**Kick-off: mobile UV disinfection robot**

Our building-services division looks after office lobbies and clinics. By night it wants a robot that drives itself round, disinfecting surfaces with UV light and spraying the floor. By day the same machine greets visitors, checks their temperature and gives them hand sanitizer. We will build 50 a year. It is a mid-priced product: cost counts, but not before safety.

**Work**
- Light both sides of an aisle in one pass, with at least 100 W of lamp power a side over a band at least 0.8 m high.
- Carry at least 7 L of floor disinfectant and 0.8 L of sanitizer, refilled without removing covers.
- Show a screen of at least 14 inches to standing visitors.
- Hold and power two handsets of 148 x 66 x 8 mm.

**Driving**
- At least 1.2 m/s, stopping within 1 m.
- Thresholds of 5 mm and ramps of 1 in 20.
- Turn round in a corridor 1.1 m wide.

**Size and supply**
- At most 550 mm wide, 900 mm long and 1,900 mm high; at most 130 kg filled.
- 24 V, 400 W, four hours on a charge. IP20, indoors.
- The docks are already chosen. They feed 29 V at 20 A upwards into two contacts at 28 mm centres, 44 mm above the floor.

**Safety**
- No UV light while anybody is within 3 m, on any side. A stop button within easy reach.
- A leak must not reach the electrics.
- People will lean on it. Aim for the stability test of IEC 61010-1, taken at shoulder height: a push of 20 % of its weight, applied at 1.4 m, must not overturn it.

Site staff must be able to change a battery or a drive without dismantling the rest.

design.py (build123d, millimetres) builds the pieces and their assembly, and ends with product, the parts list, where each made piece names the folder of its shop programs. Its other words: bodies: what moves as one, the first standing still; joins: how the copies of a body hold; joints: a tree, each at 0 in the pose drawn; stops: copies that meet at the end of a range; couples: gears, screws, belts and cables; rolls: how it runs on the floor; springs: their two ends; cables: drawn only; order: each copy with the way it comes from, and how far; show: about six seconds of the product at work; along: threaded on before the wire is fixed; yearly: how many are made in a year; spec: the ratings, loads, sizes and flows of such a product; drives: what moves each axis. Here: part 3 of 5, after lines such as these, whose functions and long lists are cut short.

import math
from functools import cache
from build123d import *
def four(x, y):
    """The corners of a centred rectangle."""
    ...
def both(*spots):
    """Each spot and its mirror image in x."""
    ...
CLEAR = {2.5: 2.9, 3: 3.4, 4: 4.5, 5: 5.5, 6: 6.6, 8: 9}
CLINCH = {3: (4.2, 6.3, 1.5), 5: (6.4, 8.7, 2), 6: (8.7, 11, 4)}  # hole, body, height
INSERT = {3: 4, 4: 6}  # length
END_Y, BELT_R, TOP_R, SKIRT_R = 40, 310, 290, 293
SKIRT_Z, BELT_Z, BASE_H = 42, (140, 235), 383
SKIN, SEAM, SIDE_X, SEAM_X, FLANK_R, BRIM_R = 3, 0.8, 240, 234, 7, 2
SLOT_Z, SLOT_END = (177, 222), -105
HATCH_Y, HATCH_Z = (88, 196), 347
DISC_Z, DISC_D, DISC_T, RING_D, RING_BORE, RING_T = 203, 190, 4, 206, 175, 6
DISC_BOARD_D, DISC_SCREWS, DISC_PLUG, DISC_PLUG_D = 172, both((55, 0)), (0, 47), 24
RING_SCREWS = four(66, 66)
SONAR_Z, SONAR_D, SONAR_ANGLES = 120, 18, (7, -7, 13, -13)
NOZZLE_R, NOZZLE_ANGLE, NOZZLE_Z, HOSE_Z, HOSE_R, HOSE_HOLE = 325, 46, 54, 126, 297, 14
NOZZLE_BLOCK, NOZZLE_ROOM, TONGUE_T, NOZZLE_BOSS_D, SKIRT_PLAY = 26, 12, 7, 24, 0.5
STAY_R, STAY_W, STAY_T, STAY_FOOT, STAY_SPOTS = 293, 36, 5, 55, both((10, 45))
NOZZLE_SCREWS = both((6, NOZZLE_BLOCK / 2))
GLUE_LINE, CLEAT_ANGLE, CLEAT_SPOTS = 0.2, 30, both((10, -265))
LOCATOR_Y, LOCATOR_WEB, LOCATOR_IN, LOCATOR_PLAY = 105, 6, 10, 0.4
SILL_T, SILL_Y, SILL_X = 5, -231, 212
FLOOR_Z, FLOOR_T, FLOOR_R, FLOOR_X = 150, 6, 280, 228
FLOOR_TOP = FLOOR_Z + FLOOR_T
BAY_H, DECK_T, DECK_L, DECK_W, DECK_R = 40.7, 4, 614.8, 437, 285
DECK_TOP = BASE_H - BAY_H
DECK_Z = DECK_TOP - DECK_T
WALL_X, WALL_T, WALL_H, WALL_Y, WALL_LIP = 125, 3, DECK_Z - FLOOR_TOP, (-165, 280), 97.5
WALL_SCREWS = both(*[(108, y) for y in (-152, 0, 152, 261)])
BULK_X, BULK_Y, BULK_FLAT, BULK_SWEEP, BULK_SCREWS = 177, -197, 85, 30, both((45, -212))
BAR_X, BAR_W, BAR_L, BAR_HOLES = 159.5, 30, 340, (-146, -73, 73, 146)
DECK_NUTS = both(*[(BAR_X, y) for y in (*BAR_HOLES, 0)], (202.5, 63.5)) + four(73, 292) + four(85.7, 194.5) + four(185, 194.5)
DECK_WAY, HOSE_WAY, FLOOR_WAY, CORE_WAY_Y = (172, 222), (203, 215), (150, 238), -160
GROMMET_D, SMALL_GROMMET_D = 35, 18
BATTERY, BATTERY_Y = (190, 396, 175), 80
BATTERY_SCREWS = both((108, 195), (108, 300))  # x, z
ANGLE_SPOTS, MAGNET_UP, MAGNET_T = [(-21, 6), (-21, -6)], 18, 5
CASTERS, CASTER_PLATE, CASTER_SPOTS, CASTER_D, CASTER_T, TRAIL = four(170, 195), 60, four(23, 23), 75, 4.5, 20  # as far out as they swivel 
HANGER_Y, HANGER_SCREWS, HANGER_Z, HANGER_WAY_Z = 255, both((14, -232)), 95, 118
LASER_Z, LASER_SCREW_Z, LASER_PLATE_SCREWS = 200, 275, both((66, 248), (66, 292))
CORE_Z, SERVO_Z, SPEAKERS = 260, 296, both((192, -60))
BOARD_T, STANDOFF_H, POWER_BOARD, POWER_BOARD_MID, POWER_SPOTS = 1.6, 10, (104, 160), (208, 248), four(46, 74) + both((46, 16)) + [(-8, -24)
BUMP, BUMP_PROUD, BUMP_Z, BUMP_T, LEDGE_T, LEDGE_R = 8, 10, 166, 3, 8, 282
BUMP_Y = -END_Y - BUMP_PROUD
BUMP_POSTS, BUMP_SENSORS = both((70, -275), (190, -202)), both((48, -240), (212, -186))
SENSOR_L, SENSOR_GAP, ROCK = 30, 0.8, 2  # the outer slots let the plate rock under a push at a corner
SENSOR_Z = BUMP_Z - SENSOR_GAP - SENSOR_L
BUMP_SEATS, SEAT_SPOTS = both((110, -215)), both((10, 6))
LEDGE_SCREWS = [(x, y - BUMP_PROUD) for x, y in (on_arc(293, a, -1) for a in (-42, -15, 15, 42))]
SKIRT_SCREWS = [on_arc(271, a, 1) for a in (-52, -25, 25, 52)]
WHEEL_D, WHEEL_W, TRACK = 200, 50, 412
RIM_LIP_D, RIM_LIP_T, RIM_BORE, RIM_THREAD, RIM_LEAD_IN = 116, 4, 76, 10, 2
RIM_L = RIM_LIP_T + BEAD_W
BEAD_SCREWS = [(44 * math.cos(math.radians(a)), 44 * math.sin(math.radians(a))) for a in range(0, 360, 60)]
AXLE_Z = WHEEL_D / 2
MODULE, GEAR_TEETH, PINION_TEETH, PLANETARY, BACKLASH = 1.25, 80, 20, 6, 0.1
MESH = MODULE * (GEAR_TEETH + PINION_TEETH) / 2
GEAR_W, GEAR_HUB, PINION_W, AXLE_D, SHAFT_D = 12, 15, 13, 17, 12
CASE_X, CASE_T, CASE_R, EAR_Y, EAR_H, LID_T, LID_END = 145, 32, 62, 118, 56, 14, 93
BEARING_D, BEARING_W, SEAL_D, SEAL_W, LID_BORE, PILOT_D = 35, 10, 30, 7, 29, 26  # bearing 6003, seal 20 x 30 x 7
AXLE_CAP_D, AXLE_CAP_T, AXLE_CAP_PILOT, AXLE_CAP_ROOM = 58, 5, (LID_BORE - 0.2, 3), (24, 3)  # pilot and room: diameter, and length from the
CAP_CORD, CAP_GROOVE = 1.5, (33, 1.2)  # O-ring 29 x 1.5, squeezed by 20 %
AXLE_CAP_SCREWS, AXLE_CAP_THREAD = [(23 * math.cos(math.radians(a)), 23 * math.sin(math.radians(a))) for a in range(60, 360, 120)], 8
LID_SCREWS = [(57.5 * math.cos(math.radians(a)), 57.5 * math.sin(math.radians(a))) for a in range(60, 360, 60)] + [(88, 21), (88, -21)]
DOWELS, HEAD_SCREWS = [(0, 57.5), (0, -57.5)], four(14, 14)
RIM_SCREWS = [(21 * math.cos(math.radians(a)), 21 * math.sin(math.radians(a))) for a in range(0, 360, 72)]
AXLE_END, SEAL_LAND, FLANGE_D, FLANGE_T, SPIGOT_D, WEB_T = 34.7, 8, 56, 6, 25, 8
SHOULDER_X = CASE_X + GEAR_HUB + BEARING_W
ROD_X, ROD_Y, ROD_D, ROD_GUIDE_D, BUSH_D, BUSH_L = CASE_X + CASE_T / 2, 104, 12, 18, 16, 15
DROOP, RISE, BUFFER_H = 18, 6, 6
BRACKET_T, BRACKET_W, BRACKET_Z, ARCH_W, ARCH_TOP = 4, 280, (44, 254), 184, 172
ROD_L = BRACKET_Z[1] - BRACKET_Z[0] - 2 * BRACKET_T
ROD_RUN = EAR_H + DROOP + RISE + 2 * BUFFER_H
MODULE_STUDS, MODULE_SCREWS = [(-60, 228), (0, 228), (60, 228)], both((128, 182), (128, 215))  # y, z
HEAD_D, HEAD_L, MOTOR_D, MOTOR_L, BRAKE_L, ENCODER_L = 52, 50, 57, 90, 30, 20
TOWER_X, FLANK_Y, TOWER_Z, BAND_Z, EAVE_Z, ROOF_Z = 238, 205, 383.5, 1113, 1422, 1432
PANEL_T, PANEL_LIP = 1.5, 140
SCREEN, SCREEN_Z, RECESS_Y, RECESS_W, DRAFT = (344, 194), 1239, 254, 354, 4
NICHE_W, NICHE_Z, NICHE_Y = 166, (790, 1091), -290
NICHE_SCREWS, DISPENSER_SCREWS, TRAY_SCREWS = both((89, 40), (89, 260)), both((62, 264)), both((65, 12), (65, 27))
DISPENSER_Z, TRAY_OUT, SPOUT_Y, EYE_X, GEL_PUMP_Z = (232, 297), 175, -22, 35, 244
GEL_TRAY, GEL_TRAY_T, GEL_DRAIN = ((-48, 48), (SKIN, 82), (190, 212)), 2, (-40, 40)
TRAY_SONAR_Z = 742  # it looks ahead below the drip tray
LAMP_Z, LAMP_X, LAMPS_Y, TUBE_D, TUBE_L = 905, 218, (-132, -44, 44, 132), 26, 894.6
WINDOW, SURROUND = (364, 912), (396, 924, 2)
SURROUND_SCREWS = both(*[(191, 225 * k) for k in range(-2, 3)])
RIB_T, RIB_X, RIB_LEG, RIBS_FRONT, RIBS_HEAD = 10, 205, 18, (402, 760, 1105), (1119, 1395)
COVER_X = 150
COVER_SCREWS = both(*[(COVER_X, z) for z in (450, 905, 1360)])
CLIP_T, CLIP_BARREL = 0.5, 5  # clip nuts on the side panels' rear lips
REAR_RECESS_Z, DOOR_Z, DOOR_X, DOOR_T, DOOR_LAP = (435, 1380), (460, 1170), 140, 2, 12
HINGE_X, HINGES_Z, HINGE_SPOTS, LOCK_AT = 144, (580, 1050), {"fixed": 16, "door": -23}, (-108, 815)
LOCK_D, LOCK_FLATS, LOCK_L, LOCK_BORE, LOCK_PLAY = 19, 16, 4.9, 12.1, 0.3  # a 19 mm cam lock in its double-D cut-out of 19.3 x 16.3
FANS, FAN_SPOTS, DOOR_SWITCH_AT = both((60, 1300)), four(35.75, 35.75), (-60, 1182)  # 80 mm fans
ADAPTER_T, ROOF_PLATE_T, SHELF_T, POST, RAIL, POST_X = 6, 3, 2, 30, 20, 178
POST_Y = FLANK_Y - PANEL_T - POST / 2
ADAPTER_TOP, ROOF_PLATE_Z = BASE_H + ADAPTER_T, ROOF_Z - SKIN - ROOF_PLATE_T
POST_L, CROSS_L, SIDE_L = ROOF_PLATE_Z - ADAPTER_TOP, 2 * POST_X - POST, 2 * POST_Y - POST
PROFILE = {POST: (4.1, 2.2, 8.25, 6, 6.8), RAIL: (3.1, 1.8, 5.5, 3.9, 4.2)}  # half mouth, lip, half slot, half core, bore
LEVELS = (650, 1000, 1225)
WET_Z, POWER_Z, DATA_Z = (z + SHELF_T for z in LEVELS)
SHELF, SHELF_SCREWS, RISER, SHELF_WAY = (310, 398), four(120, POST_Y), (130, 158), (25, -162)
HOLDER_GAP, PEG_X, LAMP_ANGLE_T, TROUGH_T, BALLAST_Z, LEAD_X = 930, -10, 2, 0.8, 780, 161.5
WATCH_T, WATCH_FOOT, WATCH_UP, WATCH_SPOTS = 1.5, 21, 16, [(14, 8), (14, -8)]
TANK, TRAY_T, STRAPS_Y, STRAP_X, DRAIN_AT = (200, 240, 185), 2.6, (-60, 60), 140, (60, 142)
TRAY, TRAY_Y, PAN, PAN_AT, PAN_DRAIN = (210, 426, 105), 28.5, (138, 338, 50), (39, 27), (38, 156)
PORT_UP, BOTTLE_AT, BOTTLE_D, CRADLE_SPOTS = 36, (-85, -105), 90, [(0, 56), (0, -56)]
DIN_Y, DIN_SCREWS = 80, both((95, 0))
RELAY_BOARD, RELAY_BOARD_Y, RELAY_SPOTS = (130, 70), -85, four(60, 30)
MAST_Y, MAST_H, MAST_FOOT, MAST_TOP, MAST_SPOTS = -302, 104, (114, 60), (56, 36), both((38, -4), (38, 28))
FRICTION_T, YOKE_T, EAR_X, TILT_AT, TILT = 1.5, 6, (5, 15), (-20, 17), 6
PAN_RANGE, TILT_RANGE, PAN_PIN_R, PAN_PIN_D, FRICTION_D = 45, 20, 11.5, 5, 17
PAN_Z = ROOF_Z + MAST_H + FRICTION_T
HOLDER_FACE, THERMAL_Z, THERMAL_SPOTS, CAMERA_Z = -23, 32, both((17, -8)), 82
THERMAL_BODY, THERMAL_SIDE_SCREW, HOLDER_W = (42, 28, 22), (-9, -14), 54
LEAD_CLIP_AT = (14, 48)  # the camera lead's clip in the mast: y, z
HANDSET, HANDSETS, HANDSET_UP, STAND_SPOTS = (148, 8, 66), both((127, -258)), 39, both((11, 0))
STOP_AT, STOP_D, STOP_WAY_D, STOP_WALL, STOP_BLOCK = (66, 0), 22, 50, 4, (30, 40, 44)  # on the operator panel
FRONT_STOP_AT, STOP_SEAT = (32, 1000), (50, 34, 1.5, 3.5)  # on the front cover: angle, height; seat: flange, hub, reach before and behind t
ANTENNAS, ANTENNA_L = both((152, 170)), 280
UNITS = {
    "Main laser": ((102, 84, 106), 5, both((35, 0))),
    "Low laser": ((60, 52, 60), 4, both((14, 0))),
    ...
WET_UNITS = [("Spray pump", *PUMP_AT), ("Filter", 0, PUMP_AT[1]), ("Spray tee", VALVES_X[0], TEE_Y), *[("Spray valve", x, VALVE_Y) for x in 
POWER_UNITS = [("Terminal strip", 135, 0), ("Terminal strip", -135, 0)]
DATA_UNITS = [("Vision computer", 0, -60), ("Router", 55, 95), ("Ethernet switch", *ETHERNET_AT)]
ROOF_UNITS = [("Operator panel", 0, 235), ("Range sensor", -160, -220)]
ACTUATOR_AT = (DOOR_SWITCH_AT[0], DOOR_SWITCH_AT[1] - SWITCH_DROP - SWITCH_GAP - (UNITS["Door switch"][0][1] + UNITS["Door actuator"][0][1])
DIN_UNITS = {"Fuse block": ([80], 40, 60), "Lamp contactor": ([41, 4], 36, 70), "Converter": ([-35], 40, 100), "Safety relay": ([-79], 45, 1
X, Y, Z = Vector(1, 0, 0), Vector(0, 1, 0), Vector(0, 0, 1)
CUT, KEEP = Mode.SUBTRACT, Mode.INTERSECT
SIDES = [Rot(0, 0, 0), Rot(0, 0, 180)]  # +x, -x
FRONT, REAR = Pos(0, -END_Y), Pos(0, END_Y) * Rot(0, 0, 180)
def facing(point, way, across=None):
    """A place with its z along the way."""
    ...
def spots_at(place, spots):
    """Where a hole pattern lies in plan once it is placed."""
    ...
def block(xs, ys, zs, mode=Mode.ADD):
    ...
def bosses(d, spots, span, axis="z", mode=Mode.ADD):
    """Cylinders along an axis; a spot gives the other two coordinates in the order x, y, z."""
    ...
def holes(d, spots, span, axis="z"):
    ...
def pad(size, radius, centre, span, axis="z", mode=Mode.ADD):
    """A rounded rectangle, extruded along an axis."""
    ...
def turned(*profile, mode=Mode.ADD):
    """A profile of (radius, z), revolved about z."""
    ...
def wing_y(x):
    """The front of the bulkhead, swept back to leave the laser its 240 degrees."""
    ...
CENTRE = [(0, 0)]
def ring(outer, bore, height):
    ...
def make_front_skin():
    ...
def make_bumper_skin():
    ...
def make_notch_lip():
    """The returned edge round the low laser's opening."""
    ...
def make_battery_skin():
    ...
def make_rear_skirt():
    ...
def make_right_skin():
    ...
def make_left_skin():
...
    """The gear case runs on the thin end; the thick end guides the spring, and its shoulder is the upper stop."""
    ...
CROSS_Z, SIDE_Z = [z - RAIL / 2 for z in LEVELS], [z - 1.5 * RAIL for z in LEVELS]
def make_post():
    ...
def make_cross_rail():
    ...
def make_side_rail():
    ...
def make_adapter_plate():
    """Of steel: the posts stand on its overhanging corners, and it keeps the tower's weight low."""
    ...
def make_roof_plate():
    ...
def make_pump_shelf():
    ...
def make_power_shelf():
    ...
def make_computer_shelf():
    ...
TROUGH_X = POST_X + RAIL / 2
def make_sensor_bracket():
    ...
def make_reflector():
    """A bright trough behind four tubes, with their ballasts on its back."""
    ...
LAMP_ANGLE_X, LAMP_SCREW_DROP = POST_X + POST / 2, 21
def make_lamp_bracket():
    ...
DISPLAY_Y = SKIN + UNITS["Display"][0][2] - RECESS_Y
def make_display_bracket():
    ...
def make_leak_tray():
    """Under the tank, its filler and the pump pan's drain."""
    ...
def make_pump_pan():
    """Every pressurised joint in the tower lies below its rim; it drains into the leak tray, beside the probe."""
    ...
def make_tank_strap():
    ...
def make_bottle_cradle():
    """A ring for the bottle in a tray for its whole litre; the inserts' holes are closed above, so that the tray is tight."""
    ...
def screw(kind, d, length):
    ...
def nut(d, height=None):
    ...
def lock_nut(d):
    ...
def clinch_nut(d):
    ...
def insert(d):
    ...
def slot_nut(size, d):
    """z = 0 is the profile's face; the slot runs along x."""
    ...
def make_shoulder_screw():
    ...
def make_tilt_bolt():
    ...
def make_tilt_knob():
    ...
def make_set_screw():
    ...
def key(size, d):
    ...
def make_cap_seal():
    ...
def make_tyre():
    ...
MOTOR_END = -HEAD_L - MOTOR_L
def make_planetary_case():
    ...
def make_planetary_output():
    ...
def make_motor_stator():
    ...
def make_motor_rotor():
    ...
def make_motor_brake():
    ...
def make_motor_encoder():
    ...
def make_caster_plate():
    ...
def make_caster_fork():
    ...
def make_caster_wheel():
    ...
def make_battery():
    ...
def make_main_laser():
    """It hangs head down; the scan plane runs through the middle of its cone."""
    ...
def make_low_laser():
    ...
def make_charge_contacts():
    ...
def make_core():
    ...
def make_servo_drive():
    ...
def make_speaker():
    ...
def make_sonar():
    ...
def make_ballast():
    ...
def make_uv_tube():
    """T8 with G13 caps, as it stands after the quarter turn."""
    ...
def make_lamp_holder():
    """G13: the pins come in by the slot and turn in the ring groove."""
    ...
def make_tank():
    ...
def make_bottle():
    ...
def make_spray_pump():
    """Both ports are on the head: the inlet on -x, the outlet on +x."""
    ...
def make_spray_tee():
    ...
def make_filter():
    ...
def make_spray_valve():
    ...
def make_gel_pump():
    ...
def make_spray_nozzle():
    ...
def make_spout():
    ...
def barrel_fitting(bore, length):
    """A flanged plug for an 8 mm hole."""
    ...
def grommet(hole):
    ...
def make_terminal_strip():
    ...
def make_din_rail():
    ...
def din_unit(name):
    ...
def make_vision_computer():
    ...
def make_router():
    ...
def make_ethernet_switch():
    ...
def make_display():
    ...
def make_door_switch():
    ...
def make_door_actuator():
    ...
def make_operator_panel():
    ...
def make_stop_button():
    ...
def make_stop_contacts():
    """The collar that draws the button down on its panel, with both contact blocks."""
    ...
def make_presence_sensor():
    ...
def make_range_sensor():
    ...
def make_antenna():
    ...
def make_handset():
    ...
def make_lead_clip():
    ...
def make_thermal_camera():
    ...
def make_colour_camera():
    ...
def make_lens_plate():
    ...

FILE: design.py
@cache
def make_fan():
    with BuildPart() as fan:
        pad((80, 80), 4, (0, 0), (0, FAN_T))
        holes(FAN_D, CENTRE, (0, FAN_T))
        bosses(32, CENTRE, (3, FAN_T))
        with Locations((0, 0, 23.5)), PolarLocations(27, 4, 45):
            Box(26, 4, 3)
        with Locations((0, 0, 12)), PolarLocations(25, 7):
            Box(22, 18, 1.2, rotation=(40, 0, 0))
        holes(4.3, FAN_SPOTS, (0, FAN_T))
    return fan.part


@cache
def make_fan_guard():
    with BuildPart() as guard:
        pad((84, 84), 5, (0, 0), (0, GUARD_T))
        with GridLocations(0, 8, 1, 8):
            Box(60, 5, 10, mode=CUT)
        holes(CLEAR[4], FAN_SPOTS, (0, GUARD_T))
    return guard.part


HINGE_UP = 7  # the pin stands so far off the rear cover


@cache
def make_hinge_leaf():
    with BuildPart() as leaf:
        block((0, 24), (-HINGE_UP, 3 - HINGE_UP), (-25, 25))
        bosses(10, CENTRE, (-25, 25))
        holes(10.6, CENTRE, (-10, 10))
        bosses(5, CENTRE, (-10, 10))
        holes(CLEAR[4], [(HINGE_SPOTS["fixed"], z) for z in (-15, 15)], (-HINGE_UP, 0), "y")
    return leaf.part


@cache
def make_hinge_flap():
    face = DOOR_T - HINGE_UP
    with BuildPart() as flap:
        block((-31, -6), (face, face + 4), (-25, 25))
        block((-7, 0), (face + 0.5, face + 4), (-9.9, 9.9))
        bosses(10, CENTRE, (-9.9, 9.9))
        holes(5.1, CENTRE, (-10, 10))
        holes(CLEAR[4], [(HINGE_SPOTS["door"], z) for z in (-15, 15)], (-HINGE_UP, 0), "y")
    return flap.part


def make_lock_body():
    with BuildPart() as body:
        turned((0, 0), (12, 0), (11, 12), (0, 12))
        extrude(double_d(), -LOCK_L)
        holes(LOCK_BORE, CENTRE, (-LOCK_L, 12))
    return body.part


def make_lock_cam():
    with BuildPart() as cam:
        bosses(12, CENTRE, (-6, 12))
        pad((44, 16), 7, (-13, 0), (-8, -DOOR_T - SKIN - 0.5))
        block((-1, 1), (-4, 4), (6, 12), CUT)
    return cam.part


# ======== Where the pieces go

def on_axle(x, y=0):
    return facing((x, y, AXLE_Z), X, Y)


SIGNS = (1, -1)
MOTOR, PINION = on_axle(CASE_X - LID_T, MESH), on_axle(CASE_X + 1, MESH) * Rot(0, 0, 180 / PINION_TEETH)
RODS = [side * Pos(ROD_X, y, BRACKET_Z[0] + BRACKET_T) for side in SIDES for y in (ROD_Y, -ROD_Y)]
EAR_UP, RIM_AT = BUFFER_H + DROOP, on_axle(SHOULDER_X + SEAL_LAND + FLANGE_T)
AXLE_CAPS = [side * on_axle(CASE_X - LID_T) for side in SIDES]
DISCS = [side * facing((SIDE_X, 0, DISC_Z), X, Y) for side in SIDES]
NOZZLES = [REAR * Rot(0, 0, a) * Pos(0, -NOZZLE_R, NOZZLE_Z) for a in (-NOZZLE_ANGLE, NOZZLE_ANGLE)]
HUNG = facing((0, -HANGER_Y, HANGER_Z), -Y, X)
LAMP_ENDS = [side * Pos(0, 0, LAMP_Z) * Rot(turn, 0, 0) * Pos(0, 0, -HOLDER_GAP / 2) for side in SIDES for turn in (0, 180)]
SURROUNDS = [side * facing((TOWER_X, 0, LAMP_Z), X, Y) for side in SIDES]
WATCHES = [side * foot for side in SIDES for foot in WATCH_FEET]
RIBS = [FRONT * Pos(0, 0, z) for z in RIBS_FRONT + RIBS_HEAD]
NICHE = Pos(0, NICHE_Y, NICHE_Z[0])
FRONT_STOP = FRONT * Rot(0, 0, FRONT_STOP_AT[0]) * facing((0, -TOP_R, FRONT_STOP_AT[1]), -Y, X)
SONARS = [REAR * Rot(0, 0, a) * facing((0, -BELT_R - GLUE_LINE, SONAR_Z), -Y) for a in SONAR_ANGLES] + [FRONT * facing((0, -TOP_R - GLUE_LINE, TRAY_SONAR_Z), -Y)]
HINGES = [Pos(HINGE_X, RECESS_Y + HINGE_UP, z) for z in HINGES_Z]
LOCK = facing((LOCK_AT[0], RECESS_Y + DOOR_T, LOCK_AT[1]), Y, X)
YOKE = Pos(0, MAST_Y, PAN_Z)
CAMERA = YOKE * Pos(0, *TILT_AT) * Rot(TILT, 0, 0)
THERMAL, COLOUR = (CAMERA * facing((0, y, z), -Y, X) for y, z in ((HOLDER_FACE + 3, THERMAL_Z), (HOLDER_FACE, CAMERA_Z)))
CAMERA_PLUG = (CAMERA * Pos(-21, -4, 38)).position
CAMERA_LOOP = [Vector(-52, CAMERA_PLUG.Y, CAMERA_PLUG.Z), Vector(-42, MAST_Y - 2, ROOF_Z + MAST_H - 19)]
LEAD_CLIP = facing((0, MAST_Y - MAST_TOP[1] / 2 + 3, ROOF_Z + LEAD_CLIP_AT[1]), Y, X)
MAST_CEILING = ROOF_Z + MAST_H - 6
FITTING_Z, DRAIN_L = ADAPTER_TOP + TRAY_T + 1, 16  # the seals are squeezed from 1.2 to 1
POWER_BOARD_AT = facing((WALL_X - WALL_T + STANDOFF_H, *POWER_BOARD_MID), X, Y)
RELAY_BOARD_AT = Pos(0, RELAY_BOARD_Y, LEVELS[1] + STANDOFF_H)

UNIT_AT = {
    "Main laser": [facing((0, BULK_Y - WALL_T, LASER_SCREW_Z), -Y, X)],
    "Core": [facing((0, BULK_Y + WALL_T, CORE_Z), Y, -X)],
    "Low laser": [HUNG],
    "Charge contacts": [SIDES[1] * HUNG],
    "Servo drive": [side * facing((WALL_X, 0, SERVO_Z), X, Y) for side in SIDES],
    "Speaker": UNDER_DECK,
    "Ballast": [side * facing((TROUGH_X, y, BALLAST_Z), -X, -Y) for side in SIDES for y in LAMPS_Y],
    "Gel pump": [NICHE * facing((0, SKIN + GEL_TRAY_T, GEL_PUMP_Z), Y, -X)],
    "Display": [facing((0, DISPLAY_Y, SCREEN_Z), -Y, X)],
    "Door switch": [facing((DOOR_SWITCH_AT[0], RECESS_Y - SKIN, DOOR_SWITCH_AT[1]), -Y, X)],
    "Door actuator": [facing((ACTUATOR_AT[0], RECESS_Y, ACTUATOR_AT[1]), -Y, X)],
    "Presence sensor": [foot * WATCH_SEAT for foot in WATCHES],
}
for height, units in ((WET_Z + TRAY_T, WET_UNITS), (POWER_Z, POWER_UNITS), (DATA_Z, DATA_UNITS), (ROOF_Z, ROOF_UNITS)):
    for unit_name, *unit_xy in units:
        UNIT_AT.setdefault(unit_name, []).append(Pos(*unit_xy, height))
STOP_BUTTONS = [UNIT_AT["Operator panel"][0] * Pos(*STOP_AT, 22), FRONT_STOP * Pos(0, 0, STOP_SEAT[2])]
STOP_CONTACTS = [UNIT_AT["Operator panel"][0] * Pos(*STOP_AT, 22 - STOP_WALL), FRONT_STOP * Pos(0, 0, -STOP_SEAT[3])]

FIXED, WAY_IN = {}, {}


def fix(piece, places):
    """Adds copies of a fastener, and gives their names."""
    names = []
    for place in places:
        FIXED.setdefault(piece, []).append(place)
        names.append(f"{piece}-{len(FIXED[piece])}")
        WAY_IN[names[-1]] = tuple(round(v, 6) for v in Plane(place).z_dir)
    return names


def row(spots, way, level, across=None):
    """Places on a face square to an axis; a spot gives the other two coordinates."""
    k = [abs(v) for v in way].index(1)
    return [facing((*spot[:k], level, *spot[k:]), way, across) for spot in spots]


def on(frames, places):
    return [frame * place for frame in frames for place in places]


def unit_screws(name, wall, length, which=slice(None)):
    """The screws that hold a bought unit through a wall."""
    _, d, spots = UNITS[name]
    return fix(f"Button screw M{d}x{length}", on(UNIT_AT[name][which], row(spots, -Z, -wall)))


def half(names, k):
    """The first or second half of a list: the +x or the -x side."""
    return names[k * len(names) // 2:(k + 1) * len(names) // 2]


def kinds(units):
    return dict.fromkeys(name for name, _, _ in units)


wall_nuts = [fix("Clinch nut M5", row(WALL_SCREWS[k::2], Z, FLOOR_TOP + WALL_T) + row(WALL_SCREWS[k::2], -Z, DECK_Z - WALL_T) + row(BATTERY_SCREWS[k::2], -Y, WALL_Y[1] - WALL_T))
             + fix("Clinch nut M6", on([SIDES[k]], row(MODULE_SCREWS, -X, WALL_X - WALL_T))) for k in (0, 1)]
module_studs = fix("Stud M6", on(SIDES, row(MODULE_STUDS, X, WALL_X - WALL_T)))
servo_screws, speaker_screws = unit_screws("Servo drive", WALL_T, 10), unit_screws("Speaker", DECK_T, 10)
bulkhead_nuts = fix("Clinch nut M5", row(BULK_SCREWS, Z, FLOOR_TOP + WALL_T) + row(BULK_SCREWS, -Z, DECK_Z - WALL_T) + row(LASER_PLATE_SCREWS, Y, BULK_Y + WALL_T))
laser_plate_screws = fix("Button screw M5x8", row(LASER_PLATE_SCREWS, -Y, BULK_Y - WALL_T))
laser_screws, core_screws = unit_screws("Main laser", WALL_T, 10), unit_screws("Core", WALL_T, 10)
floor_screws = fix("Button screw M5x12", row(WALL_SCREWS + BULK_SCREWS, -Z, FLOOR_Z))
deck_screws = fix("Button screw M5x10", row(WALL_SCREWS + BULK_SCREWS, Z, DECK_TOP))
deck_nuts = fix("Clinch nut M6", row(DECK_NUTS, -Z, DECK_Z))
caster_screws = fix("Button screw M5x10", on([Pos(*at) for at in CASTERS], row(CASTER_SPOTS, -Z, FLOOR_Z - CASTER_T)))
hung_screws = unit_screws("Low laser", 3, 10) + unit_screws("Charge contacts", 3, 10)
hanger_screws = fix("Button screw M4x8", on(SIDES, row(HANGER_SCREWS, -Z, FLOOR_Z - 3)))
floor_angle_screws = fix("Button screw M4x8", on(FLOOR_ANGLES + BATTERY_STOPS, row(ANGLE_SPOTS, Z, 2)))
deck_angle_screws = fix("Button screw M4x6", on(DECK_ANGLES, row(ANGLE_SPOTS, Z, 2)))
battery_screws = fix("Button screw M5x10", row(BATTERY_SCREWS, Y, WALL_Y[1] + 2))
power_standoffs = fix("Standoff M3", on([POWER_BOARD_AT], row(POWER_SPOTS, Z, -STANDOFF_H)))
power_screws = fix("Button screw M3x6", on([POWER_BOARD_AT], row(POWER_SPOTS, Z, BOARD_T)))
seat_screws = fix("Button screw M3x6", on([Pos(*at, FLOOR_TOP) for at in BUMP_SEATS] + MOVING_SEATS, row(SEAT_SPOTS, Z, 3)))
ledge_inserts = fix("Insert M3", row(LEDGE_SCREWS, -Z, BUMP_Z + BUMP_T))
ledge_screws = fix("Button screw M3x6", row(LEDGE_SCREWS, -Z, BUMP_Z))
slide_screws = fix("Button screw M4x25", row(BUMP_POSTS, Z, BUMP_Z + BUMP_T + SLIDE_PLAY + CAP_T))
sensor_nuts = fix("Sensor nut", row(BUMP_SENSORS, -Z, FLOOR_Z))
skirt_inserts = fix("Insert M4", row(SKIRT_SCREWS, Z, FLOOR_Z))
skirt_screws = fix("Button screw M4x12", row(SKIRT_SCREWS, Z, FLOOR_TOP))
stay_screws = fix("Button screw M5x10", on(STAYS, row(STAY_SPOTS, Z, STAY_T)))
nozzle_screws = fix("Button screw M4x25", on(NOZZLES, row(NOZZLE_SCREWS, -Y, NOZZLE_ROOM)))
nozzle_nuts = fix("Nozzle nut", on(NOZZLES, [Pos(0, 0, TONGUE_T)]))
disc_screws = fix("Button screw M3x8", on(DISCS, row(DISC_SCREWS, Z, BOARD_T)))
disc_nuts = fix("Nut M3", on(DISCS, row(DISC_SCREWS, -Z, -SKIN)))
ring_screws = fix("Button screw M2.5x8", on(DISCS, row(RING_SCREWS, -Z, -SKIN)))
skin_magnets = fix("Skin magnet", on(DECK_ANGLES + FLOOR_ANGLES, row([(0, MAGNET_UP)], -X, MAGNET_T)))
deck_magnets = fix("Small magnet", on(CLEATS, row(CLEAT_SPOTS, Z, -3)))

cleat_magnets = fix("Small magnet", on(CLEATS, row(CLEAT_SPOTS, -Z, 3)))

# The screws of the drive modules and casters are set with medium threadlocker
lid_screws = fix("Cap screw M4x25", on(on(SIDES, [on_axle(CASE_X)]), row(LID_SCREWS, -Z, -LID_T)))
dowels = fix("Dowel", on(on(SIDES, [on_axle(CASE_X)]), row(DOWELS, -Z, DOWEL_DEPTH)))
head_screws = fix("Cap screw M4x16", on(on(SIDES, [MOTOR]), row(HEAD_SCREWS, Z, LID_T - 5)))
pinion_washers = fix("End washer", on(SIDES, [PINION * Pos(0, 0, PINION_W)]))
pinion_screws = fix("Button screw M5x12", on(SIDES, [PINION * Pos(0, 0, PINION_W + 3)]))
axle_washers = fix("End washer", on(SIDES, row([(0, AXLE_Z)], -X, CASE_X - BEARING_W)))
axle_screws = fix("Button screw M5x12", on(SIDES, row([(0, AXLE_Z)], -X, CASE_X - BEARING_W - 3)))
axle_cap_screws = fix("Button screw M4x12", on(AXLE_CAPS, row(AXLE_CAP_SCREWS, -Z, -AXLE_CAP_T)))
rim_screws = fix("Cap screw M6x14", on(on(SIDES, [RIM_AT]), row(RIM_SCREWS, Z, WEB_T)))
bead_screws = fix("Button screw M4x12", on(on(SIDES, [RIM_AT]), row(BEAD_SCREWS, Z, RIM_L + RIM_LIP_T)))
rod_screws = fix("Button screw M6x12", on(RODS, row(CENTRE, -Z, -BRACKET_T)))
bridge_screws = fix("Button screw M6x20", on(RODS, row(CENTRE, Z, ROD_L + BRACKET_T)))
bushes = fix("Guide bush", on(RODS, row(CENTRE, -Z, EAR_UP + BUSH_L) + row(CENTRE, Z, EAR_UP + EAR_H - BUSH_L)))
module_washers = fix("Washer M6", on(SIDES, row(MODULE_SCREWS, X, WALL_X + BRACKET_T)))
module_screws = fix("Button screw M6x16", on(SIDES, row(MODULE_SCREWS, X, WALL_X + BRACKET_T + 1.6)))
module_nuts = fix("Lock nut M6", on(SIDES, row(MODULE_STUDS, X, WALL_X + 2 * BRACKET_T)))

POSTS = four(POST_X, POST_Y)
HEAD_SEAT = PROFILE[POST][3]
cross_screws = fix("Cap screw M5x35", on(SIDES, row(both(*[(POST_Y, z) for z in CROSS_Z]), X, POST_X + HEAD_SEAT)))
side_screws = fix("Cap screw M5x35", on(SIDES, row(both(*[(POST_X, z) for z in SIDE_Z]), Y, POST_Y + HEAD_SEAT)))
foot_screws = fix("Button screw M8x20", row(POSTS, -Z, BASE_H))
roof_screws = fix("Button screw M8x20", row(POSTS, Z, ROOF_PLATE_Z + ROOF_PLATE_T))
tower_screws = fix("Cap screw M6x55", row(both(*[(BAR_X, y) for y in BAR_HOLES]), Z, ADAPTER_TOP))
strap_screws = fix("Button screw M5x8", row(both(*[(STRAP_X, y) for y in STRAPS_Y]), Z, ADAPTER_TOP + 1.5))
fitting_seals = fix("Fitting seal", row(both(DRAIN_AT), Z, ADAPTER_TOP + TRAY_T))
fitting_nuts = fix("Fitting nut", row(both(DRAIN_AT), -Z, ADAPTER_TOP))


def slot_fixings(size, wall, faces):
    """A slot nut and its screw at each place on a profile's face."""
    nut_name, screw_name = ("Post nut", "Button screw M5x10") if size == POST else ("Rail nut", "Button screw M4x6")
    return fix(nut_name, faces), fix(screw_name, on(faces, [Pos(0, 0, wall)]))


shelf_nuts, shelf_screws = slot_fixings(RAIL, SHELF_T, [p for z in LEVELS for p in row(SHELF_SCREWS, Z, z, X)])
trough_nuts, trough_screws = slot_fixings(RAIL, TROUGH_T, on(SIDES, row(both(*[(88, z) for z in SIDE_Z]), X, TROUGH_X, Y)))
lamp_nuts, lamp_screws = slot_fixings(POST, LAMP_ANGLE_T, on(LAMP_ENDS, row(both((POST_Y, -LAMP_SCREW_DROP)), X, LAMP_ANGLE_X, Z)))
panel_nuts, panel_screws = slot_fixings(POST, PANEL_T, on(SIDES, row(both(*[(POST_X, z) for z in PANEL_SCREWS_Z]), Y, FLANK_Y - PANEL_T, Z)))
bracket_nuts, bracket_screws = slot_fixings(POST, PANEL_T + 2, row(both(*[(POST_X, z) for z in DISPLAY_SCREWS_Z]), -Y, PANEL_T - FLANK_Y, Z))
LINED = {"Deck-1": (DECK_WAY, DECK_TOP), "Adapter plate-1": (RISER, ADAPTER_TOP),
         "Pump shelf-1": (RISER, WET_Z), "Power shelf-1": (RISER, POWER_Z), "Computer shelf-1": (RISER, DATA_Z)}
grommets = {plate: fix("Grommet", row(both(way), Z, top)) for plate, (way, top) in LINED.items()}
grommets["Floor plate-1"] = fix("Grommet", row(MOTOR_WAYS, -Z, FLOOR_Z)) + fix("Small grommet", row(both(FLOOR_WAY), Z, FLOOR_TOP))
grommets["Deck-1"] += fix("Small grommet", row(both(HOSE_WAY), -Z, DECK_Z))
grommets["Roof plate-1"] = fix("Small grommet", row(roof_holes()[SMALL_GROMMET_D], -Z, ROOF_PLATE_Z))
grommets["Pump shelf-1"] += fix("Grommet", row([PAN_DRAIN], -Z, LEVELS[0]))  # it sleeves the pan's drain
grommets["Bulkhead-1"] = fix("Small grommet", LASER_WAYS)
wet_screws = [s for name in kinds(WET_UNITS) for s in unit_screws(name, SHELF_T + TRAY_T, 12)]
strip_screws, data_screws = ([s for name in kinds(units) for s in unit_screws(name, SHELF_T, 8)] for units in (POWER_UNITS, DATA_UNITS))
cradle_inserts = fix("Insert M4", on([Pos(*BOTTLE_AT)], row(CRADLE_SPOTS, -Z, WET_Z)))
cradle_screws = fix("Button screw M4x8", on([Pos(*BOTTLE_AT)], row(CRADLE_SPOTS, -Z, LEVELS[0])))
din_screws = fix("Button screw M4x8", on([Pos(0, DIN_Y)], row(DIN_SCREWS, Z, POWER_Z + 1)))
din_nuts = fix("Lock nut M4", on([Pos(0, DIN_Y)], row(DIN_SCREWS, -Z, LEVELS[1])))
relay_standoffs = fix("Standoff M3", on([RELAY_BOARD_AT], row(RELAY_SPOTS, Z, -STANDOFF_H)))
relay_screws = fix("Button screw M3x6", on([RELAY_BOARD_AT], row(RELAY_SPOTS, Z, BOARD_T)))
ballast_screws = unit_screws("Ballast", TROUGH_T, 6)
watch_clinches = fix("Clinch nut M3", on(WATCHES, row(WATCH_SPOTS, Z, WATCH_T)))
watch_screws = fix("Button screw M3x6", on(WATCHES, row(WATCH_SPOTS, -Z, -PANEL_T)))
presence_screws = unit_screws("Presence sensor", WATCH_T, 6)
holder_screws = fix("Button screw M4x8", on(LAMP_ENDS, row([(LAMP_X, y) for y in LAMPS_Y], -Z, -LAMP_ANGLE_T)))
surround_nuts = fix("Clinch nut M3", on(SURROUNDS, row(SURROUND_SCREWS, -Z, -PANEL_T)))
surround_screws = fix("Button screw M3x8", on(SURROUNDS, row(SURROUND_SCREWS, Z, SURROUND[2])))
display_screws = unit_screws("Display", 2, 8)
rib_inserts = fix("Insert M4", on(RIBS, row(both((RIB_X, 0)), Y, END_Y - FLANK_Y)))
rib_screws = fix("Shoulder screw", on(RIBS, row(both((RIB_X, 0)), Y, END_Y - FLANK_Y)))
niche_inserts = fix("Insert M4", on([NICHE], row(NICHE_SCREWS + DISPENSER_SCREWS + TRAY_SCREWS, Y, 0)))
niche_screws = fix("Button screw M4x10", on([NICHE], row(NICHE_SCREWS + DISPENSER_SCREWS + TRAY_SCREWS, Y, SKIN)))
gel_screws, switch_screws = unit_screws("Gel pump", SKIN + GEL_TRAY_T, 12), unit_screws("Door switch", SKIN, 10)
cover_nuts = fix("Clip nut", [facing((x, FLANK_Y, z), Y, X * x / COVER_X) for x, z in COVER_SCREWS])
cover_washers = fix("Washer M5", row(COVER_SCREWS, Y, RECESS_Y))
cover_screws = fix("Cap screw M5x60", row(COVER_SCREWS, Y, RECESS_Y + 1))
fan_screws = fix("Button screw M4x40", row(FAN_SCREWS, Y, RECESS_Y + GUARD_T))
fan_nuts = fix("Lock nut M4", row(FAN_SCREWS, -Y, INNER_GUARD_Y))
leaf_screws = fix("Button screw M4x12", row(hinge_screws("fixed"), Y, RECESS_Y + 3))
leaf_nuts = fix("Lock nut M4", row(hinge_screws("fixed"), -Y, RECESS_Y - SKIN))
flap_screws = fix("Button screw M4x12", row(hinge_screws("door"), Y, RECESS_Y + DOOR_T + 4))
flap_nuts = fix("Lock nut M4", row(hinge_screws("door"), -Y, RECESS_Y))
actuator_screws = unit_screws("Door actuator", DOOR_T, 10)
STAND_SCREWS = [s for at in HANDSETS for s in spots_at(Pos(*at), STAND_SPOTS)]
mast_inserts = fix("Insert M4", row(spots_at(Pos(0, MAST_Y), MAST_SPOTS), -Z, ROOF_Z))
stand_inserts = fix("Insert M4", on([Pos(*at, ROOF_Z) for at in HANDSETS], row(STAND_SPOTS, -Z, 0) + row([(0, HANDSET_UP + HANDSET[2] / 2)], Y, 6)))
handset_screws = fix("Set screw", on([Pos(*at, ROOF_Z) for at in HANDSETS], row([(0, HANDSET_UP + HANDSET[2] / 2)], Y, 6)))
top_screws = fix("Button screw M4x12", row(spots_at(Pos(0, MAST_Y), MAST_SPOTS) + STAND_SCREWS, -Z, ROOF_PLATE_Z))
top_screws += [s for name in kinds(ROOF_UNITS) for s in unit_screws(name, SKIN + ROOF_PLATE_T, 12)]
clip_screw = fix("Button screw M4x10", on([LEAD_CLIP], row(CENTRE, -Z, -3)))
antenna_nuts = fix("Nut M6", row(ANTENNAS, -Z, ROOF_PLATE_Z))
pan_washer = fix("Washer M6", row([(0, MAST_Y)], -Z, MAST_CEILING))
pan_spring = fix("Wave washer", row([(0, MAST_Y)], -Z, MAST_CEILING - 1.6))
pan_screw = fix("Button screw M6x20", row([(0, MAST_Y)], -Z, MAST_CEILING - 2.2))
pan_nut = fix("Jam nut", row([(0, MAST_Y)], Z, PAN_Z + YOKE_T))
thermal_screws = fix("Button screw M3x8", on([THERMAL], row(THERMAL_SPOTS, Z, 3) + row([THERMAL_SIDE_SCREW], -X, -THERMAL_BODY[0] / 2 - 3)))
camera_screw = fix("Camera screw", on([COLOUR], row(CENTRE, -Z, -3)))


if __name__ == "__main__":
    assembly = Compound(children=[
        Pos(0, 0, FLOOR_Z) * make_floor_plate(),  # Floor plate-1
        Pos(0, 0, FLOOR_TOP) * make_right_wall(),  # Right wall-1
        Pos(0, 0, FLOOR_TOP) * make_left_wall(),  # Left wall-1
        Pos(0, 0, FLOOR_TOP) * make_bulkhead(),  # Bulkhead-1
        facing((0, BULK_Y, 0), -Y, X) * make_laser_plate(),  # Laser plate-1
        Pos(0, 0, DECK_Z) * make_deck(),  # Deck-1
        *[Pos(s * BAR_X, 0, BASE_H - BAY_H / 2) * make_load_bar() for s in SIGNS],  # Load bar
        *[at * make_steel_angle() for at in DECK_ANGLES + FLOOR_ANGLES + BATTERY_STOPS],  # Steel angle
        *[side * Pos(0, -HANGER_Y, FLOOR_Z) * make_hanger() for side in SIDES],  # Hanger
        Pos(0, BATTERY_Y, FLOOR_TOP) * make_battery(),  # Battery-1
        Pos(0, WALL_Y[1], 0) * make_battery_door(),  # Battery door-1
        facing((0, WALL_Y[1], 205), -Y, X) * make_battery_pad(),  # Battery pad-1
        POWER_BOARD_AT * make_power_board(),  # Power board-1
        UNIT_AT["Core"][0] * make_core(),  # Core-1
        UNIT_AT["Main laser"][0] * make_main_laser(),  # Main laser-1
        UNIT_AT["Low laser"][0] * make_low_laser(),  # Low laser-1
        UNIT_AT["Charge contacts"][0] * make_charge_contacts(),  # Charge contacts-1
        *[at * make_servo_drive() for at in UNIT_AT["Servo drive"]],  # Servo drive
        *[at * make_speaker() for at in UNIT_AT["Speaker"]],  # Speaker
        *[Pos(*at) * make_caster_plate() for at in CASTERS],  # Caster plate
        *[Pos(*at) * make_caster_fork() for at in CASTERS],  # Caster fork
        *[Pos(x, y + TRAIL, CASTER_D / 2) * make_caster_wheel() for x, y in CASTERS],  # Caster wheel

        *[side * Pos(WALL_X, 0, 0) * make_module_bracket() for side in SIDES],  # Module bracket
        *[side * Pos(WALL_X, 0, 0) * make_spring_bridge() for side in SIDES],  # Spring bridge
        *[at * make_guide_rod() for at in RODS],  # Guide rod
        *[at * Pos(0, 0, EAR_UP + EAR_H) * make_wheel_spring() for at in RODS],  # Wheel spring
        *[at * Pos(0, 0, z) * ring(ROD_GUIDE_D, ROD_D - 0.3, BUFFER_H) for at in RODS for z in (0, ROD_RUN - BUFFER_H)],  # Buffer
        *[side * on_axle(CASE_X) * make_gear_case() for side in SIDES],  # Gear case
        *[side * on_axle(CASE_X - LID_T) * make_gear_lid() for side in SIDES],  # Motor plate
        *[side * on_axle(x - BEARING_W) * ring(BEARING_D, 22.9, BEARING_W) for side in SIDES for x in (SHOULDER_X, CASE_X)],  # Bearing outer
        *[side * on_axle(x - BEARING_W) * ring(22.8, AXLE_D, BEARING_W) for side in SIDES for x in (SHOULDER_X, CASE_X)],  # Bearing inner
        *[side * on_axle(SHOULDER_X) * ring(SEAL_D, 20, SEAL_W) for side in SIDES],  # Lip seal
        *[at * make_axle_cap() for at in AXLE_CAPS],  # Axle cap
        *[at * Pos(0, 0, CAP_GROOVE[1] / 2) * make_cap_seal() for at in AXLE_CAPS],  # Cap seal
        *[side * on_axle(SHOULDER_X) * make_axle() for side in SIDES],  # Axle
        *[side * on_axle(SHOULDER_X + AXLE_KEY_Z) * key(AXLE_KEY, AXLE_D) for side in SIDES],  # Axle key
        *[side * on_axle(CASE_X) * make_wheel_gear() for side in SIDES],  # Wheel gear
        *[side * RIM_AT * make_rim() for side in SIDES],  # Rim
        *[side * RIM_AT * Pos(0, 0, RIM_L) * make_rim_flange() for side in SIDES],  # Rim flange
        *[side * on_axle(TRACK / 2) * make_tyre() for side in SIDES],  # Tyre
        *[side * PINION * make_pinion() for side in SIDES],  # Pinion
        *[side * PINION * Pos(0, 0, PINION_W / 2) * key(PINION_KEY, SHAFT_D) for side in SIDES],  # Pinion key
        *[side * PINION * Pos(0, 0, -LID_T - 1) * make_planetary_output() for side in SIDES],  # Planetary output
        *[side * MOTOR * make_planetary_case() for side in SIDES],  # Planetary case
        *[side * MOTOR * make_motor_stator() for side in SIDES],  # Motor stator
        *[side * MOTOR * make_motor_rotor() for side in SIDES],  # Motor rotor
        *[side * MOTOR * Pos(0, 0, MOTOR_END - BRAKE_L) * make_motor_brake() for side in SIDES],  # Motor brake
        *[side * MOTOR * Pos(0, 0, MOTOR_END - BRAKE_L - ENCODER_L) * make_motor_encoder() for side in SIDES],  # Motor encoder

        Pos(0, BUMP_Y) * make_bumper_skin(),  # Bumper skin-1
        Pos(0, BUMP_Y) * make_notch_lip(),  # Notch lip-1
        Pos(0, 0, BUMP_Z + BUMP_T) * make_bumper_ledge(),  # Bumper ledge-1
        Pos(0, 0, BUMP_Z) * make_bumper_plate(),  # Bumper plate-1
        *[Pos(*at, FLOOR_TOP) * make_slide_post() for at in BUMP_POSTS],  # Slide post
        *[Pos(*at, BUMP_Z + BUMP_T + SLIDE_PLAY) * make_slide_cap() for at in BUMP_POSTS],  # Slide cap
        *[at * make_spring_seat() for at in [Pos(*s, FLOOR_TOP) for s in BUMP_SEATS] + MOVING_SEATS],  # Spring seat
        *[facing((*at, FLOOR_TOP + SLIDE_H / 2), -Y) * make_bumper_spring() for at in BUMP_SEATS],  # Bumper spring
        *[Pos(*at, SENSOR_Z) * ring(8, 0, SENSOR_L) for at in BUMP_SENSORS],  # Bumper sensor
        FRONT * make_front_skin(),  # Front skin-1
        Pos(0, 0, SLOT_Z[1]) * make_slot_roof(),  # Slot roof-1
        REAR * make_battery_skin(),  # Battery skin-1
        *[at * make_magnet_cleat() for at in CLEATS],  # Magnet cleat
        REAR * make_rear_skirt(),  # Rear skirt-1
        Pos(0, 0, FLOOR_Z - INSERT[4]) * make_skirt_rib(),  # Skirt rib-1
        *[at * make_sonar() for at in SONARS],  # Sonar
        *[at * make_nozzle_stay() for at in STAYS],  # Nozzle stay
        *[at * make_nozzle_holder() for at in NOZZLES],  # Nozzle holder
        *[at * make_spray_nozzle() for at in NOZZLES],  # Spray nozzle
        *[Pos(s * (SIDE_X - SKIN), wing_y(SIDE_X - SKIN), LASER_Z) * Rot(0, 90 - 90 * s, 0) * make_slot_cheek() for s in SIGNS],  # Slot cheek
        *[Pos(0, 0, SLOT_Z[0] - SILL_T / 2) * Rot(0, 90 - 90 * s, 0) * make_slot_sill() for s in SIGNS],  # Slot sill
        *[side * Pos(DECK_W / 2, s * LOCATOR_Y, DECK_TOP - (DECK_T + LOCATOR_PLAY) / 2) * make_skin_locator() for side in SIDES for s in SIGNS],  # Skin locator
        Pos() * make_right_skin(),  # Right skin-1
        Pos() * make_left_skin(),  # Left skin-1
        facing((SKIN - SIDE_X, sum(HATCH_Y) / 2, (HATCH_Z + BASE_H) / 2), -X, -Y) * make_service_hatch(),  # Service hatch-1
        *[at * make_light_board() for at in DISCS],  # Light board
        *[at * make_light_ring() for at in DISCS],  # Light ring
        *[at * Pos(0, 0, RING_T) * make_light_disc() for at in DISCS],  # Light disc

        Pos(0, 0, BASE_H) * make_adapter_plate(),  # Adapter plate-1
        *[Pos(*at, ADAPTER_TOP) * make_post() for at in POSTS],  # Post
        *[facing((-CROSS_L / 2, s * POST_Y, z), X, Y) * make_cross_rail() for z in CROSS_Z for s in SIGNS],  # Cross rail
        *[facing((s * POST_X, -SIDE_L / 2, z), Y, X) * make_side_rail() for z in SIDE_Z for s in SIGNS],  # Side rail
        Pos(0, 0, LEVELS[0]) * make_pump_shelf(),  # Pump shelf-1
        Pos(0, 0, LEVELS[1]) * make_power_shelf(),  # Power shelf-1
        Pos(0, 0, LEVELS[2]) * make_computer_shelf(),  # Computer shelf-1
        Pos(0, 0, ADAPTER_TOP) * make_leak_tray(),  # Leak tray-1
        Pos(-DRAIN_AT[0], DRAIN_AT[1], FITTING_Z) * barrel_fitting(4, DRAIN_L),  # Drain fitting-1
        Pos(*DRAIN_AT, FITTING_Z) * barrel_fitting(0, 9),  # Leak sensor-1
        Pos(0, 0, ADAPTER_TOP + TRAY_T) * make_tank(),  # Tank-1
        *[Pos(0, y, ADAPTER_TOP) * make_tank_strap() for y in STRAPS_Y],  # Tank strap
        Pos(*BOTTLE_AT, WET_Z) * make_bottle_cradle(),  # Bottle cradle-1
        Pos(*BOTTLE_AT, WET_Z + 3) * make_bottle(),  # Bottle-1
        Pos(0, 0, WET_Z) * make_pump_pan(),  # Pump pan-1
        UNIT_AT["Spray pump"][0] * make_spray_pump(),  # Spray pump-1
        UNIT_AT["Spray tee"][0] * make_spray_tee(),  # Spray tee-1
        UNIT_AT["Filter"][0] * make_filter(),  # Filter-1
        *[at * make_spray_valve() for at in UNIT_AT["Spray valve"]],  # Spray valve
        *[at * make_terminal_strip() for at in UNIT_AT["Terminal strip"]],  # Terminal strip
        Pos(0, DIN_Y, POWER_Z) * make_din_rail(),  # DIN rail-1
        *[Pos(x, DIN_Y, POWER_Z) * din_unit("Fuse block") for x in DIN_UNITS["Fuse block"][0]],  # Fuse block
        *[Pos(x, DIN_Y, POWER_Z) * din_unit("Lamp contactor") for x in DIN_UNITS["Lamp contactor"][0]],  # Lamp contactor
        *[Pos(x, DIN_Y, POWER_Z) * din_unit("Converter") for x in DIN_UNITS["Converter"][0]],  # Converter
        *[Pos(x, DIN_Y, POWER_Z) * din_unit("Safety relay") for x in DIN_UNITS["Safety relay"][0]],  # Safety relay
        RELAY_BOARD_AT * make_relay_board(),  # Relay board-1
        UNIT_AT["Vision computer"][0] * make_vision_computer(),  # Vision computer-1
        UNIT_AT["Router"][0] * make_router(),  # Router-1
        UNIT_AT["Ethernet switch"][0] * make_ethernet_switch(),  # Ethernet switch-1

        *[side * Pos(TROUGH_X, 0, LAMP_Z) * make_reflector() for side in SIDES],  # Reflector
        *[at * make_ballast() for at in UNIT_AT["Ballast"]],  # Ballast
        *[end * Pos(LAMP_ANGLE_X, 0, 0) * make_lamp_bracket() for end in LAMP_ENDS],  # Lamp bracket
        *[end * Pos(LAMP_X, y, 0) * make_lamp_holder() for end in LAMP_ENDS for y in LAMPS_Y],  # Lamp holder
        *[side * Pos(LAMP_X, y, LAMP_Z) * make_uv_tube() for side in SIDES for y in LAMPS_Y],  # UV tube
        *[at * make_sensor_bracket() for at in WATCHES],  # Sensor bracket
        *[at * make_presence_sensor() for at in UNIT_AT["Presence sensor"]],  # Presence sensor
        *[side * Pos(0, 0, TOWER_Z) * make_side_panel() for side in SIDES],  # Side panel
        *[at * make_lamp_surround() for at in SURROUNDS],  # Lamp surround
        FRONT * Pos(0, 0, TOWER_Z) * make_front_cover(),  # Front cover-1
        FRONT * Pos(0, 0, BAND_Z) * make_head_cover(),  # Head cover-1
        REAR * Pos(0, 0, TOWER_Z) * make_rear_cover(),  # Rear cover-1
        *[at * make_cover_rib() for at in RIBS],  # Cover rib
        Pos(0, -FLANK_Y, SCREEN_Z) * make_display_bracket(),  # Display bracket-1
        UNIT_AT["Display"][0] * make_display(),  # Display-1
        NICHE * make_niche_frame(),  # Niche frame-1
        NICHE * make_niche_back(),  # Niche back-1
        NICHE * make_dispenser_head(),  # Dispenser head-1
        NICHE * make_drip_tray(),  # Drip tray-1
        NICHE * Pos(0, SPOUT_Y, DISPENSER_Z[0]) * make_spout(),  # Spout-1
        NICHE * facing((EYE_X, SPOUT_Y, DISPENSER_Z[0]), -Z) * barrel_fitting(0, 12),  # Hand sensor-1
        UNIT_AT["Gel pump"][0] * make_gel_pump(),  # Gel pump-1
        NICHE * make_gel_tray(),  # Gel tray-1
        FRONT_STOP * make_stop_seat(),  # Stop seat-1
        Pos(0, RECESS_Y, sum(DOOR_Z) / 2) * make_rear_door(),  # Rear door-1
        *[at * make_hinge_leaf() for at in HINGES],  # Hinge leaf
        *[at * make_hinge_flap() for at in HINGES],  # Hinge flap
        LOCK * make_lock_body(),  # Lock body-1
        LOCK * make_lock_cam(),  # Lock cam-1
        UNIT_AT["Door switch"][0] * make_door_switch(),  # Door switch-1
        UNIT_AT["Door actuator"][0] * make_door_actuator(),  # Door actuator-1
        *[facing((x, RECESS_Y - SKIN, z), -Y, X) * make_fan() for x, z in FANS],  # Fan
        *[facing((x, y, z), Y, X) * make_fan_guard() for y in (RECESS_Y, INNER_GUARD_Y) for x, z in FANS],  # Fan guard
        *[at * make_cover_spacer() for at in row(COVER_SCREWS, Y, FLANK_Y + CLIP_T)],  # Cover spacer

        Pos(0, 0, ROOF_PLATE_Z) * make_roof_plate(),  # Roof plate-1
        Pos(0, 0, ROOF_Z) * make_roof(),  # Roof-1

        Pos(0, MAST_Y, ROOF_Z) * make_mast(),  # Mast-1
        LEAD_CLIP * make_lead_clip(),  # Lead clip-1
        YOKE * Pos(0, 0, -FRICTION_T) * make_friction_washer(),  # Friction washer-1
        YOKE * make_pan_yoke(),  # Pan yoke-1
        YOKE * Pos(0, -PAN_PIN_R, YOKE_T - 12) * ring(PAN_PIN_D, 0, 12),  # Stop pin-1
        facing(CAMERA_LOOP[0], CAMERA_LOOP[1] - CAMERA_LOOP[0]) * Pos(0, 0, 15) * ring(14, 4, 38),  # Ferrite-1
        CAMERA * make_camera_holder(),  # Camera holder-1
        CAMERA * facing((-5, 0, 0), -X, Y) * make_tilt_bolt(),  # Tilt bolt-1
        CAMERA * facing((EAR_X[1], 0, 0), X) * make_tilt_knob(),  # Tilt knob-1
        THERMAL * make_thermal_camera(),  # Thermal camera-1
        COLOUR * make_colour_camera(),  # Colour camera-1
        COLOUR * make_lens_plate(),  # Lens plate-1
        *[Pos(*at, ROOF_Z) * make_handset_stand() for at in HANDSETS],  # Handset stand
        *[Pos(x, y - 10, ROOF_Z + HANDSET_UP + k * HANDSET[2]) * Rot(0, 180 * k, 0) * make_handset() for k, (x, y) in enumerate(HANDSETS)],  # Handset
        *[Pos(*at, ROOF_Z) * make_antenna() for at in ANTENNAS],  # Antenna
        UNIT_AT["Range sensor"][0] * make_range_sensor(),  # Range sensor-1
        UNIT_AT["Operator panel"][0] * make_operator_panel(),  # Operator panel-1
        *[at * make_stop_button() for at in STOP_BUTTONS],  # Stop button
        *[at * make_stop_contacts() for at in STOP_CONTACTS],  # Stop contacts

        *[at * make_end_washer() for at in FIXED["End washer"]],  # End washer
        *[at * ring(BUSH_D, ROD_D, BUSH_L) for at in FIXED["Guide bush"]],  # Guide bush
        *[at * grommet(GROMMET_D) for at in FIXED["Grommet"]],  # Grommet
        *[at * grommet(SMALL_GROMMET_D) for at in FIXED["Small grommet"]],  # Small grommet
        *[at * ring(4, 0, 16) for at in FIXED["Dowel"]],  # Dowel
        *[at * ring(20, 0, MAGNET_T) for at in FIXED["Skin magnet"]],  # Skin magnet
        *[at * ring(12, 0, 3) for at in FIXED["Small magnet"]],  # Small magnet
        *[at * ring(6, 0, 20) for at in FIXED["Stud M6"]],  # Stud M6
        *[at * ring(CLINCH[3][0], 3, STANDOFF_H) for at in FIXED["Standoff M3"]],  # Standoff M3
        *[at * ring(10, 5.3, 1) for at in FIXED["Washer M5"]],  # Washer M5
        *[at * ring(12, 6.4, 1.6) for at in FIXED["Washer M6"]],  # Washer M6
        *[at * ring(12, 6.4, 0.5) for at in FIXED["Wave washer"]],  # Wave washer
        *[at * clinch_nut(3) for at in FIXED["Clinch nut M3"]],  # Clinch nut M3
        *[at * clinch_nut(5) for at in FIXED["Clinch nut M5"]],  # Clinch nut M5
        *[at * clinch_nut(6) for at in FIXED["Clinch nut M6"]],  # Clinch nut M6
        *[at * insert(3) for at in FIXED["Insert M3"]],  # Insert M3
        *[at * insert(4) for at in FIXED["Insert M4"]],  # Insert M4
        *[at * make_clip_nut() for at in FIXED["Clip nut"]],  # Clip nut
        *[at * slot_nut(POST, 5) for at in FIXED["Post nut"]],  # Post nut
        *[at * slot_nut(RAIL, 4) for at in FIXED["Rail nut"]],  # Rail nut
        *[at * nut(3) for at in FIXED["Nut M3"]],  # Nut M3
        *[at * lock_nut(4) for at in FIXED["Lock nut M4"]],  # Lock nut M4
        *[at * lock_nut(6) for at in FIXED["Lock nut M6"]],  # Lock nut M6
        *[at * nut(6, 3) for at in FIXED["Jam nut"]],  # Jam nut
        *[at * nut(8) for at in FIXED["Fitting nut"]],  # Fitting nut
        *[at * ring(14, 8, 1.2) for at in FIXED["Fitting seal"]],  # Fitting seal
        *[at * nut(6) for at in FIXED["Nut M6"]],  # Nut M6
        *[at * nut(8) for at in FIXED["Sensor nut"]],  # Sensor nut
        *[at * nut(10) for at in FIXED["Nozzle nut"]],  # Nozzle nut
        *[at * make_shoulder_screw() for at in FIXED["Shoulder screw"]],  # Shoulder screw
        *[at * make_set_screw() for at in FIXED["Set screw"]],  # Set screw
        *[at * screw("Button", 6.35, 9) for at in FIXED["Camera screw"]],  # Camera screw
        *[at * screw("Button", 2.5, 8) for at in FIXED["Button screw M2.5x8"]],  # Button screw M2.5x8
        *[at * screw("Button", 3, 6) for at in FIXED["Button screw M3x6"]],  # Button screw M3x6
        *[at * screw("Button", 3, 8) for at in FIXED["Button screw M3x8"]],  # Button screw M3x8
        *[at * screw("Button", 4, 6) for at in FIXED["Button screw M4x6"]],  # Button screw M4x6
        *[at * screw("Button", 4, 8) for at in FIXED["Button screw M4x8"]],  # Button screw M4x8
        *[at * screw("Button", 4, 10) for at in FIXED["Button screw M4x10"]],  # Button screw M4x10
        *[at * screw("Button", 4, 12) for at in FIXED["Button screw M4x12"]],  # Button screw M4x12
        *[at * screw("Button", 4, 25) for at in FIXED["Button screw M4x25"]],  # Button screw M4x25
        *[at * screw("Button", 4, 40) for at in FIXED["Button screw M4x40"]],  # Button screw M4x40
        *[at * screw("Button", 5, 8) for at in FIXED["Button screw M5x8"]],  # Button screw M5x8
        *[at * screw("Button", 5, 10) for at in FIXED["Button screw M5x10"]],  # Button screw M5x10
        *[at * screw("Button", 5, 12) for at in FIXED["Button screw M5x12"]],  # Button screw M5x12
        *[at * screw("Button", 6, 20) for at in FIXED["Button screw M6x20"]],  # Button screw M6x20
        *[at * screw("Button", 6, 12) for at in FIXED["Button screw M6x12"]],  # Button screw M6x12
        *[at * screw("Button", 6, 16) for at in FIXED["Button screw M6x16"]],  # Button screw M6x16
        *[at * screw("Button", 8, 20) for at in FIXED["Button screw M8x20"]],  # Button screw M8x20
        *[at * screw("Cap", 4, 16) for at in FIXED["Cap screw M4x16"]],  # Cap screw M4x16
        *[at * screw("Cap", 4, 25) for at in FIXED["Cap screw M4x25"]],  # Cap screw M4x25
        *[at * screw("Cap", 5, 35) for at in FIXED["Cap screw M5x35"]],  # Cap screw M5x35
        *[at * screw("Cap", 5, 60) for at in FIXED["Cap screw M5x60"]],  # Cap screw M5x60
        *[at * screw("Cap", 6, 14) for at in FIXED["Cap screw M6x14"]],  # Cap screw M6x14
        *[at * screw("Cap", 6, 55) for at in FIXED["Cap screw M6x55"]],  # Cap screw M6x55
    ])


# ======== Parts list

WHITE, GREY, BLACK = "#e6e6e2 paint", "#8f9096 paint", "#0c0c0e paint"
SHEET, PLATE, EXTRUDED, ALLOY_STEEL, ACETAL = "aluminium 5052-H32", "aluminium 6061-T6", "aluminium 6063-T6", "alloy steel 42CrMo4", "acetal (POM)"
MADE = [
    ("ABS", WHITE, "Front skin, Bumper skin, Bumper ledge, Battery skin, Rear skirt, Front cover, Rear cover, Roof"),
    ("ABS", GREY, "Right skin, Left skin, Service hatch, Slot sill"),
    ("ABS", "#b9b9c2 paint", "Light disc"),
    ("ABS", BLACK, "Head cover"),
    ("ABS", "black plastic", "Slot roof, Skirt rib, Cover rib, Cover spacer"),
    ("acrylic", "#8f86ff plastic", "Light ring"),
    ("PP", "black plastic", "Niche back"),
    ("HDPE", "white plastic", "Leak tray, Pump pan"),
    ("PA12", WHITE, "Notch lip, Niche frame, Dispenser head, Drip tray"),
    ("PA12", GREY, "Slot cheek"),
    ("PA12", "black plastic", "Skin locator, Magnet cleat, Nozzle holder, Spring seat, Bottle cradle, Gel tray, Mast, Handset stand"),
    ("PA12", "yellow plastic", "Stop seat"),
    ("PA12", "#4a4b48 plastic", "Camera holder"),
    (ACETAL, "black plastic", "Slide post, Slide cap, Friction washer"),
    ("foam", "black foam", "Battery pad"),
    (PLATE, "aluminium", "Floor plate, Gear case, Motor plate, Axle cap, Rim, Rim flange"),
    (PLATE, "black anodised", "Pan yoke"),
    (SHEET, "aluminium", "Right wall, Left wall, Deck, Battery door, Roof plate, Pump shelf, Power shelf, Computer shelf, Lamp bracket, Display bracket, Sensor bracket"),
    (SHEET, "black anodised", "Bumper plate, Hanger, Laser plate"),
    (SHEET, BLACK, "Bulkhead"),
    (SHEET, WHITE, "Side panel, Rear door"),
    (SHEET, "polished aluminium", "Lamp surround"),
    ("aluminium 1050-H14", "polished aluminium", "Reflector"),
    (EXTRUDED, "aluminium", "Post, Cross rail, Side rail, Load bar"),
    ("mild steel S235", "zinc steel", "Adapter plate, Module bracket, Spring bridge, Steel angle, Nozzle stay, End washer"),
    (ALLOY_STEEL, "steel", "Axle, Guide rod, Wheel gear, Pinion"),
    ("spring steel", "steel", "Wheel spring, Bumper spring"),
    ("stainless steel 304", "stainless steel", "Tank strap"),
    ("FR4", "green plastic", "Power board, Relay board, Light board"),
]
pieces = {name: {"folder": name.lower().replace(" ", "_"), "material": material, "finish": finish} for material, finish, names in MADE for name in names.split(", ")}
